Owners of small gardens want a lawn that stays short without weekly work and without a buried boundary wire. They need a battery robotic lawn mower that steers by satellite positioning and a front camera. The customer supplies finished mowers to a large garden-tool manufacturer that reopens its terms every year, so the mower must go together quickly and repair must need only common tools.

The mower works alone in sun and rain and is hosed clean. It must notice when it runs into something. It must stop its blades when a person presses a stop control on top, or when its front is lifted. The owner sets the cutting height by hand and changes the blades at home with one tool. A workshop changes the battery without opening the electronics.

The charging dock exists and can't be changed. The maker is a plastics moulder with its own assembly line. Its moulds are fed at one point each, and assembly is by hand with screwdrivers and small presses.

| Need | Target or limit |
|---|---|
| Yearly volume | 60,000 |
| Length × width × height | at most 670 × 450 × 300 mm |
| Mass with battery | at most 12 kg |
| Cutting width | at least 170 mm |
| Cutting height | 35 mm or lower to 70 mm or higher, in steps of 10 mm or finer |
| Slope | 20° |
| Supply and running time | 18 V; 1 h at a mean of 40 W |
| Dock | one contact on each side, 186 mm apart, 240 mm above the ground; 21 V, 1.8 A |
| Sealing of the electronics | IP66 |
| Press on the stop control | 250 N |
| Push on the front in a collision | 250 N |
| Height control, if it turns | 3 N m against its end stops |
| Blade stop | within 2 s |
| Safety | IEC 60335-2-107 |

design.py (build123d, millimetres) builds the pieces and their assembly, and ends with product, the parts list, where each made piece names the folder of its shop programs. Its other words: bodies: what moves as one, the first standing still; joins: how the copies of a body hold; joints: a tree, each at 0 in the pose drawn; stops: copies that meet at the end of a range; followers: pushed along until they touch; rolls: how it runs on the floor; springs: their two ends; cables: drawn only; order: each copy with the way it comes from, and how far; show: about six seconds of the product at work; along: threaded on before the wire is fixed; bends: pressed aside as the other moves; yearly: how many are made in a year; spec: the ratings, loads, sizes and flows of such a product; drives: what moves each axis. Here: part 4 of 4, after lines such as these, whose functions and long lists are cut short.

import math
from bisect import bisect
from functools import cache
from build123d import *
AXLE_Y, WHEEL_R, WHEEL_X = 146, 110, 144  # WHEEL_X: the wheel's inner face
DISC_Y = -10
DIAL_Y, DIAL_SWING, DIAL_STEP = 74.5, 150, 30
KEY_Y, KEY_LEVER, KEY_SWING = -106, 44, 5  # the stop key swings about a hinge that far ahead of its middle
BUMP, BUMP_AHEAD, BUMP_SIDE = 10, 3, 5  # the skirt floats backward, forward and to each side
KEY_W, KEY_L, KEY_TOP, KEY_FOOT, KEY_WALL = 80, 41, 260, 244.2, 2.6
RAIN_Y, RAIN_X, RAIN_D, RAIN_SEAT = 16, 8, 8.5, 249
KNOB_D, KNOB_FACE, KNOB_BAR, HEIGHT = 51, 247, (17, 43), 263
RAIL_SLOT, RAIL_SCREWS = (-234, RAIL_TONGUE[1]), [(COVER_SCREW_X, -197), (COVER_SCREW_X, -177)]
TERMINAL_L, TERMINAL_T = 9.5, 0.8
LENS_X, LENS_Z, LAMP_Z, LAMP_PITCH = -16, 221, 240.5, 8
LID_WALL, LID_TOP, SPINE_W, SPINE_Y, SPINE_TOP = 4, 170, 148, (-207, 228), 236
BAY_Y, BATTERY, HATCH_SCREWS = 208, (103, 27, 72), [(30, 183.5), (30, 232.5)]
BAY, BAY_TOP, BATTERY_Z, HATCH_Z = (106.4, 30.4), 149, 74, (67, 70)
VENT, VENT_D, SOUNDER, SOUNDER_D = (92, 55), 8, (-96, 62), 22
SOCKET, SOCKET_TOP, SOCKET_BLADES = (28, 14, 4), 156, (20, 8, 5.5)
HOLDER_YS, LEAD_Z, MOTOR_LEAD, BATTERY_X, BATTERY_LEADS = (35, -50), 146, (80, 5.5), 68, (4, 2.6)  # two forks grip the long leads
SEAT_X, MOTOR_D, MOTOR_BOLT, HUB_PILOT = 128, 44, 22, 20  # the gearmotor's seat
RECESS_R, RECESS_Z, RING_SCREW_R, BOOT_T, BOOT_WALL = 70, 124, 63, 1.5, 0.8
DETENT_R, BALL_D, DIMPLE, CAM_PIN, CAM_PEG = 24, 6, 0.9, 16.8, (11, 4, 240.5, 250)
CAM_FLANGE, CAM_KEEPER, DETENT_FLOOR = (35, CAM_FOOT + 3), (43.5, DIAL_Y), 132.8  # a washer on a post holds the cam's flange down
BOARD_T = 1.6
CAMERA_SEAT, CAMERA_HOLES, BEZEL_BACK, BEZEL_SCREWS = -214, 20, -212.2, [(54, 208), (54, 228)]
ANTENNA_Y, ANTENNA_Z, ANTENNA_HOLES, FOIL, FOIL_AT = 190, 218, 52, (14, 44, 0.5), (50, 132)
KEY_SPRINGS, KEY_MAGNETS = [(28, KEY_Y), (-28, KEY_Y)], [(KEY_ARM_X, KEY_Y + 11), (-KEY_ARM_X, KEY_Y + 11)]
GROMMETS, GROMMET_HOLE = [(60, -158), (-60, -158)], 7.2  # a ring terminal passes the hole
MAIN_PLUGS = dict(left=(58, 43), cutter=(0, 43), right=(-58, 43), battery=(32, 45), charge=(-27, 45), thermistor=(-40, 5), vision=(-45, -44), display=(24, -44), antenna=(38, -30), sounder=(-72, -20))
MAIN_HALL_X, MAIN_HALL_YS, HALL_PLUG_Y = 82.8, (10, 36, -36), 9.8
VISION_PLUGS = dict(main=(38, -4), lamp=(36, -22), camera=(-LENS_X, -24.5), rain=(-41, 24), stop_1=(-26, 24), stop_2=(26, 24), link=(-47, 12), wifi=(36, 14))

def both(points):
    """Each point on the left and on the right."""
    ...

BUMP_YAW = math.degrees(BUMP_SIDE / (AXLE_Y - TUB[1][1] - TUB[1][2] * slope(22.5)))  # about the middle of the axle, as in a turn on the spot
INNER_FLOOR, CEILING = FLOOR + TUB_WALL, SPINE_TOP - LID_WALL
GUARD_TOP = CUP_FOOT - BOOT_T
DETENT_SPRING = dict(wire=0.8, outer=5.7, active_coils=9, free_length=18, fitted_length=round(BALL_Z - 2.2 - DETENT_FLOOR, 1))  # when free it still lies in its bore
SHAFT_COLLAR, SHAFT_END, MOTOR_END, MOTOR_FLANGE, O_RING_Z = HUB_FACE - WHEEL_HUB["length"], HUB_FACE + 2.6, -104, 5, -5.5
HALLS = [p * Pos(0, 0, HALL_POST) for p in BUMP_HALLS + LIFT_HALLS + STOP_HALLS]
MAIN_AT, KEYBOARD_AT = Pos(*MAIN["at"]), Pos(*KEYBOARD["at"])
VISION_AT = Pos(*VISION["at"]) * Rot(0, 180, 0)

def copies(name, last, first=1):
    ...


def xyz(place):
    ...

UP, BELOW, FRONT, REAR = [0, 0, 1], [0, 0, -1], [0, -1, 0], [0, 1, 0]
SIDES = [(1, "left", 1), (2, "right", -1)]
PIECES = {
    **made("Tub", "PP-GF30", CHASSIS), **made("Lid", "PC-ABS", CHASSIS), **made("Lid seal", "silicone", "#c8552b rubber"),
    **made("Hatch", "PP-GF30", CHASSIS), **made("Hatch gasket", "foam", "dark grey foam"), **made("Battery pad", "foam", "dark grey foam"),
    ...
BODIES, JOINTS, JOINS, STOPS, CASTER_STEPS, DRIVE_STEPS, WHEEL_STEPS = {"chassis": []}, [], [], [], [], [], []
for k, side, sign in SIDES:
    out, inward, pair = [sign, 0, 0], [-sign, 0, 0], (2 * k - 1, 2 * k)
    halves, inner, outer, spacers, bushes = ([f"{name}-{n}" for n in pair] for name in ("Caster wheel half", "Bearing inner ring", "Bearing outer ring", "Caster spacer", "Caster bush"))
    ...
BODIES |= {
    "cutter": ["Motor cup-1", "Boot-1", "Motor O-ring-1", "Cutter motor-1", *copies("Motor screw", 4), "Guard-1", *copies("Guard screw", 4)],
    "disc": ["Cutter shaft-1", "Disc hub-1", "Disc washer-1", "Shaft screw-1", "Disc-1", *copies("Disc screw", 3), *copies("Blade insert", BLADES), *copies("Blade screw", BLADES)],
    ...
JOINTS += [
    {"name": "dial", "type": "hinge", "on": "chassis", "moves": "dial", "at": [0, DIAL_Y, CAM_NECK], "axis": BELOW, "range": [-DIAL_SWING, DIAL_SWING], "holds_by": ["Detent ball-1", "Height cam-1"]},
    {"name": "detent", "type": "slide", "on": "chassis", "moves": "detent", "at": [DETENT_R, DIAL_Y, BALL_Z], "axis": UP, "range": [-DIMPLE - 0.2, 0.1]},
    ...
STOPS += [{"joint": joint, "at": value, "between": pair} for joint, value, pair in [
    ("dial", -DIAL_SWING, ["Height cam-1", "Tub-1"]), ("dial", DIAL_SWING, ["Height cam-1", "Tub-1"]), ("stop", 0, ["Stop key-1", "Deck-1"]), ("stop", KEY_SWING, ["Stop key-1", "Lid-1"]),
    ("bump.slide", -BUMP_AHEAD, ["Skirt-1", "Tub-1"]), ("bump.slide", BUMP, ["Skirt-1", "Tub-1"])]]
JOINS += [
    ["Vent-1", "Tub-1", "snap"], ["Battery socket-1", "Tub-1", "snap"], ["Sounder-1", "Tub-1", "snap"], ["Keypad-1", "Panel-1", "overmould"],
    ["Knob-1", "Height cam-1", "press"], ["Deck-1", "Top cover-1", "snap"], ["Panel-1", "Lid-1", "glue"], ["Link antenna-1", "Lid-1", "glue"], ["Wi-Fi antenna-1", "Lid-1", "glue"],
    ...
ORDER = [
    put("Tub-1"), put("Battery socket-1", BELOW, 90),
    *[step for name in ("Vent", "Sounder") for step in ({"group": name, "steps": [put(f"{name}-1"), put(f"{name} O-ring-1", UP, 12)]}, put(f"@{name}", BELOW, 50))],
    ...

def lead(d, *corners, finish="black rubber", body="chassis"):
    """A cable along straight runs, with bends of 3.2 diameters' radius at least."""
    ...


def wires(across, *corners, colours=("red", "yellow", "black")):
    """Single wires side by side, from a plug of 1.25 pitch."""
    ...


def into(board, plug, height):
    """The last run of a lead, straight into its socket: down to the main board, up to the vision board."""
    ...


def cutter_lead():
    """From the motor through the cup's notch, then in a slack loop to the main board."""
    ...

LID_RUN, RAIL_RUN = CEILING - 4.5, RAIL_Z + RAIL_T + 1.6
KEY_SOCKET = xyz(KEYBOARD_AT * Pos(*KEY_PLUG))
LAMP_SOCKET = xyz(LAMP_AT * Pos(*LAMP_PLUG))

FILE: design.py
CAMERA_SOCKET = xyz(VISION_AT * Pos(*VISION_PLUGS["camera"], BOARD_T + 1))
CABLES = [
    *[lead(d, (s * 6, BAY_Y, BATTERY_Z + BATTERY[2] - SOCKET_BLADES[2]), (s * 6, BAY_Y, 174), (s * 60, 125, 174), (s * BATTERY_X, 60, LEAD_Z), (s * BATTERY_X, -62, LEAD_Z), *into(MAIN_AT, MAIN_PLUGS[name], 162), finish=f"{colour} rubber")
      for s, d, name, colour in zip((1, -1), BATTERY_LEADS, ("battery", "thermistor"), ("red", "black"))],
    *wires((1, 0, 0), (*SOUNDER, INNER_FLOOR + 2), (*SOUNDER, 140), (SOUNDER[0], -130, 140), *into(MAIN_AT, MAIN_PLUGS["sounder"], 140), colours=("red", "black")),
    cutter_lead(),
    # every lead between tub and lid has a service loop: it is plugged in with the lid 200 above the rim
    lead(4.5, *into(MAIN_AT, MAIN_PLUGS["vision"], 168)[::-1], (-55, -35, 168), (-55, -35, 198), *into(VISION_AT, VISION_PLUGS["main"], 198)),
    lead(3.4, *into(MAIN_AT, MAIN_PLUGS["display"], 172)[::-1], (55, -35, 172), (55, -35, 196), (50, -112, 196), (20, -112, 204), (KEY_SOCKET[0] + 8, KEY_SOCKET[1] - 2, 212), (KEY_SOCKET[0] + 6, *KEY_SOCKET[1:])),
    lead(1.8, (0, ANTENNA_Y - 16, ANTENNA_Z - BOARD_T), (0, ANTENNA_Y - 16, 161), (100, 110, 161), (100, -173, 161), *into(MAIN_AT, MAIN_PLUGS["antenna"], 150)),
    *wires((1, 0, 0), LAMP_SOCKET, (LENS_X, -221, LAMP_SOCKET[2]), (LENS_X, -215, 237), (LENS_X, -200, 237), (-36, -199, 205), *into(VISION_AT, VISION_PLUGS["lamp"], 205), colours=("red", "black")),
    lead(0.3, (LENS_X, CAMERA_SEAT + BOARD_T, LENS_Z), (LENS_X, -205, LENS_Z), (LENS_X, -198, CAMERA_SOCKET[2]), CAMERA_SOCKET, finish="#c98a2b plastic"),
]
for k, side, s in SIDES:
    end, (gx, gy), (rx, ry) = s * (SEAT_X + MOTOR_END), GROMMETS[k - 1], both(RAIL_SCREWS[1:])[k - 1]
    charge, rain = MAIN_PLUGS["charge"], VISION_PLUGS["rain"]
    stop = HALLS[k + 5] * Pos(0, HALL_PLUG_Y, BOARD_T + 2)
    CABLES += [
        lead(MOTOR_LEAD[1], (end, AXLE_Y, WHEEL_R), (s * 5, AXLE_Y, WHEEL_R), (s * 5, AXLE_Y, 147), (s * MOTOR_LEAD[0], 85, LEAD_Z), (s * MOTOR_LEAD[0], -60, LEAD_Z), *into(MAIN_AT, MAIN_PLUGS[side], 150)),
        lead(2, (rx, ry + TERMINAL_L, RAIL_RUN), (gx, gy, RAIL_RUN), (gx, gy, 214), (s * 63, -55, 214), (s * 63, -55, 183), (gx, gy, 183), (gx, gy, 143),
             *into(MAIN_AT, (charge[0] + 1.5 * s, charge[1]), 143), finish="red rubber" if s > 0 else "black rubber"),
        lead(1.2, (s * RAIN_X, RAIN_Y, RAIN_SEAT - 14), (s * RAIN_X, RAIN_Y, LID_RUN), (41 + s, -20 + 2 * s, LID_RUN), (41 + s, -124, LID_RUN), (41 + s, -124, 206), *into(VISION_AT, (rain[0] - s, rain[1]), 206)),
        *wires((1, 0, 0), xyz(stop), (s * 12, -128, stop.position.Z), (s * 26, -128, 201), *into(VISION_AT, VISION_PLUGS[f"stop_{k}"], 201)),
        lead(1.2, (s * 50, 112, CEILING - 0.5), (s * 50, 112, 223), (s * 65.5, 85, 223), (s * 65.5, -110, 223), (s * 65.5, -125, 208), *into(VISION_AT, VISION_PLUGS["link" if s > 0 else "wifi"], 208)),
    ]
    for hall, y in zip(HALLS[k - 1:6:2], MAIN_HALL_YS):
        start, socket = (hall * Pos(0, HALL_PLUG_Y, BOARD_T + 2)).position, (MAIN_AT * Pos(s * MAIN_HALL_X, y, BOARD_T + 2)).position
        CABLES += wires((0, 1, 0), start, start - Vector(s * 11, 0, 0), socket + Vector(s * 11, 0, 0), socket)

product = {
    "name": "Robotic lawn mower with RTK and camera guidance",
    "yearly": 60000,
    "pieces": PIECES, "bodies": BODIES, "joins": JOINS, "joints": JOINTS, "stops": STOPS, "order": ORDER, "cables": CABLES,
    "followers": [{"joint": "height", "between": ["Motor cup-1", "Height cam-1"], "toward": -1}, {"joint": "detent", "between": ["Detent ball-1", "Height cam-1"], "toward": 1}],
    "springs": [{"copy": "Boot-1", "from": ["chassis", [0, DISC_Y, RECESS_Z]], "to": ["cutter", [0, DISC_Y, GUARD_TOP]]},
                {"copy": "Detent spring-1", "from": ["chassis", [DETENT_R, DIAL_Y, DETENT_FLOOR]], "to": ["detent", [DETENT_R, DIAL_Y, DETENT_FLOOR + DETENT_SPRING["fitted_length"]]]},
                *[{"copy": f"Key spring-{k}", "from": ["chassis", [x, y, SPINE_TOP]], "to": ["stop key", [x, y, KEY_TOP - KEY_WALL]]} for k, (x, y) in enumerate(KEY_SPRINGS, 1)]],
    "bends": [[foot, "Skirt-1"] for foot in copies("Swinging foot", 4)],
    "rolls": {"along": FRONT, "wheels": [*[[f"{side} drive", f"Tread-{k}"] for k, side, _ in SIDES], *[[f"{side} caster roll", *copies("Caster wheel half", 2 * k, 2 * k - 1)] for k, side, _ in SIDES]]},
    "drives": [*[{"joint": f"{side} drive", "by": [f"Drive motor-{k}", f"Drive shaft-{k}"], "rated": 3, "peak": 5, "speed": 282} for k, side, _ in SIDES],
               {"joint": "disc", "by": ["Cutter motor-1", "Cutter shaft-1"], "rated": 0.18, "peak": 0.35, "speed": 15600}],
    "show": [{"move": {"dial": DIAL_SWING}, "seconds": 0.8}, {"move": {"dial": -90}, "seconds": 1}, {"move": {"right caster.turn": 180}, "seconds": 0.4},
             {"move": {"roll": -200, "disc": -1080}, "seconds": 1.2, "steady": True}, {"move": {"left caster.turn": 180, "right caster.turn": 0, "disc": -1800}, "seconds": 0.6},
             {"move": {"roll": 400, "disc": -4320}, "seconds": 2, "steady": True}, {"move": {"bump.slide": BUMP}, "seconds": 0.2}, {"move": {"bump.slide": 0, "bump.turn": BUMP_YAW}, "seconds": 0.3},
             {"move": {"bump.turn": 0, "stop": KEY_SWING}, "seconds": 0.4}],
    "spec": {"size": [400, 600, HEIGHT], "grams": 10400, "volts": 18, "watts": 40, "run_hours": 1,
             "ip": 66,
             "loads": [{"on": "Stop key-1", "newtons": 250, "way": BELOW}, {"joint": "bump.slide", "newtons": 250}, {"joint": "dial", "newton_metres": 3},
                       *[{"joint": f"{side} drive", "newton_metres": 5} for _, side, _ in SIDES]]},
}
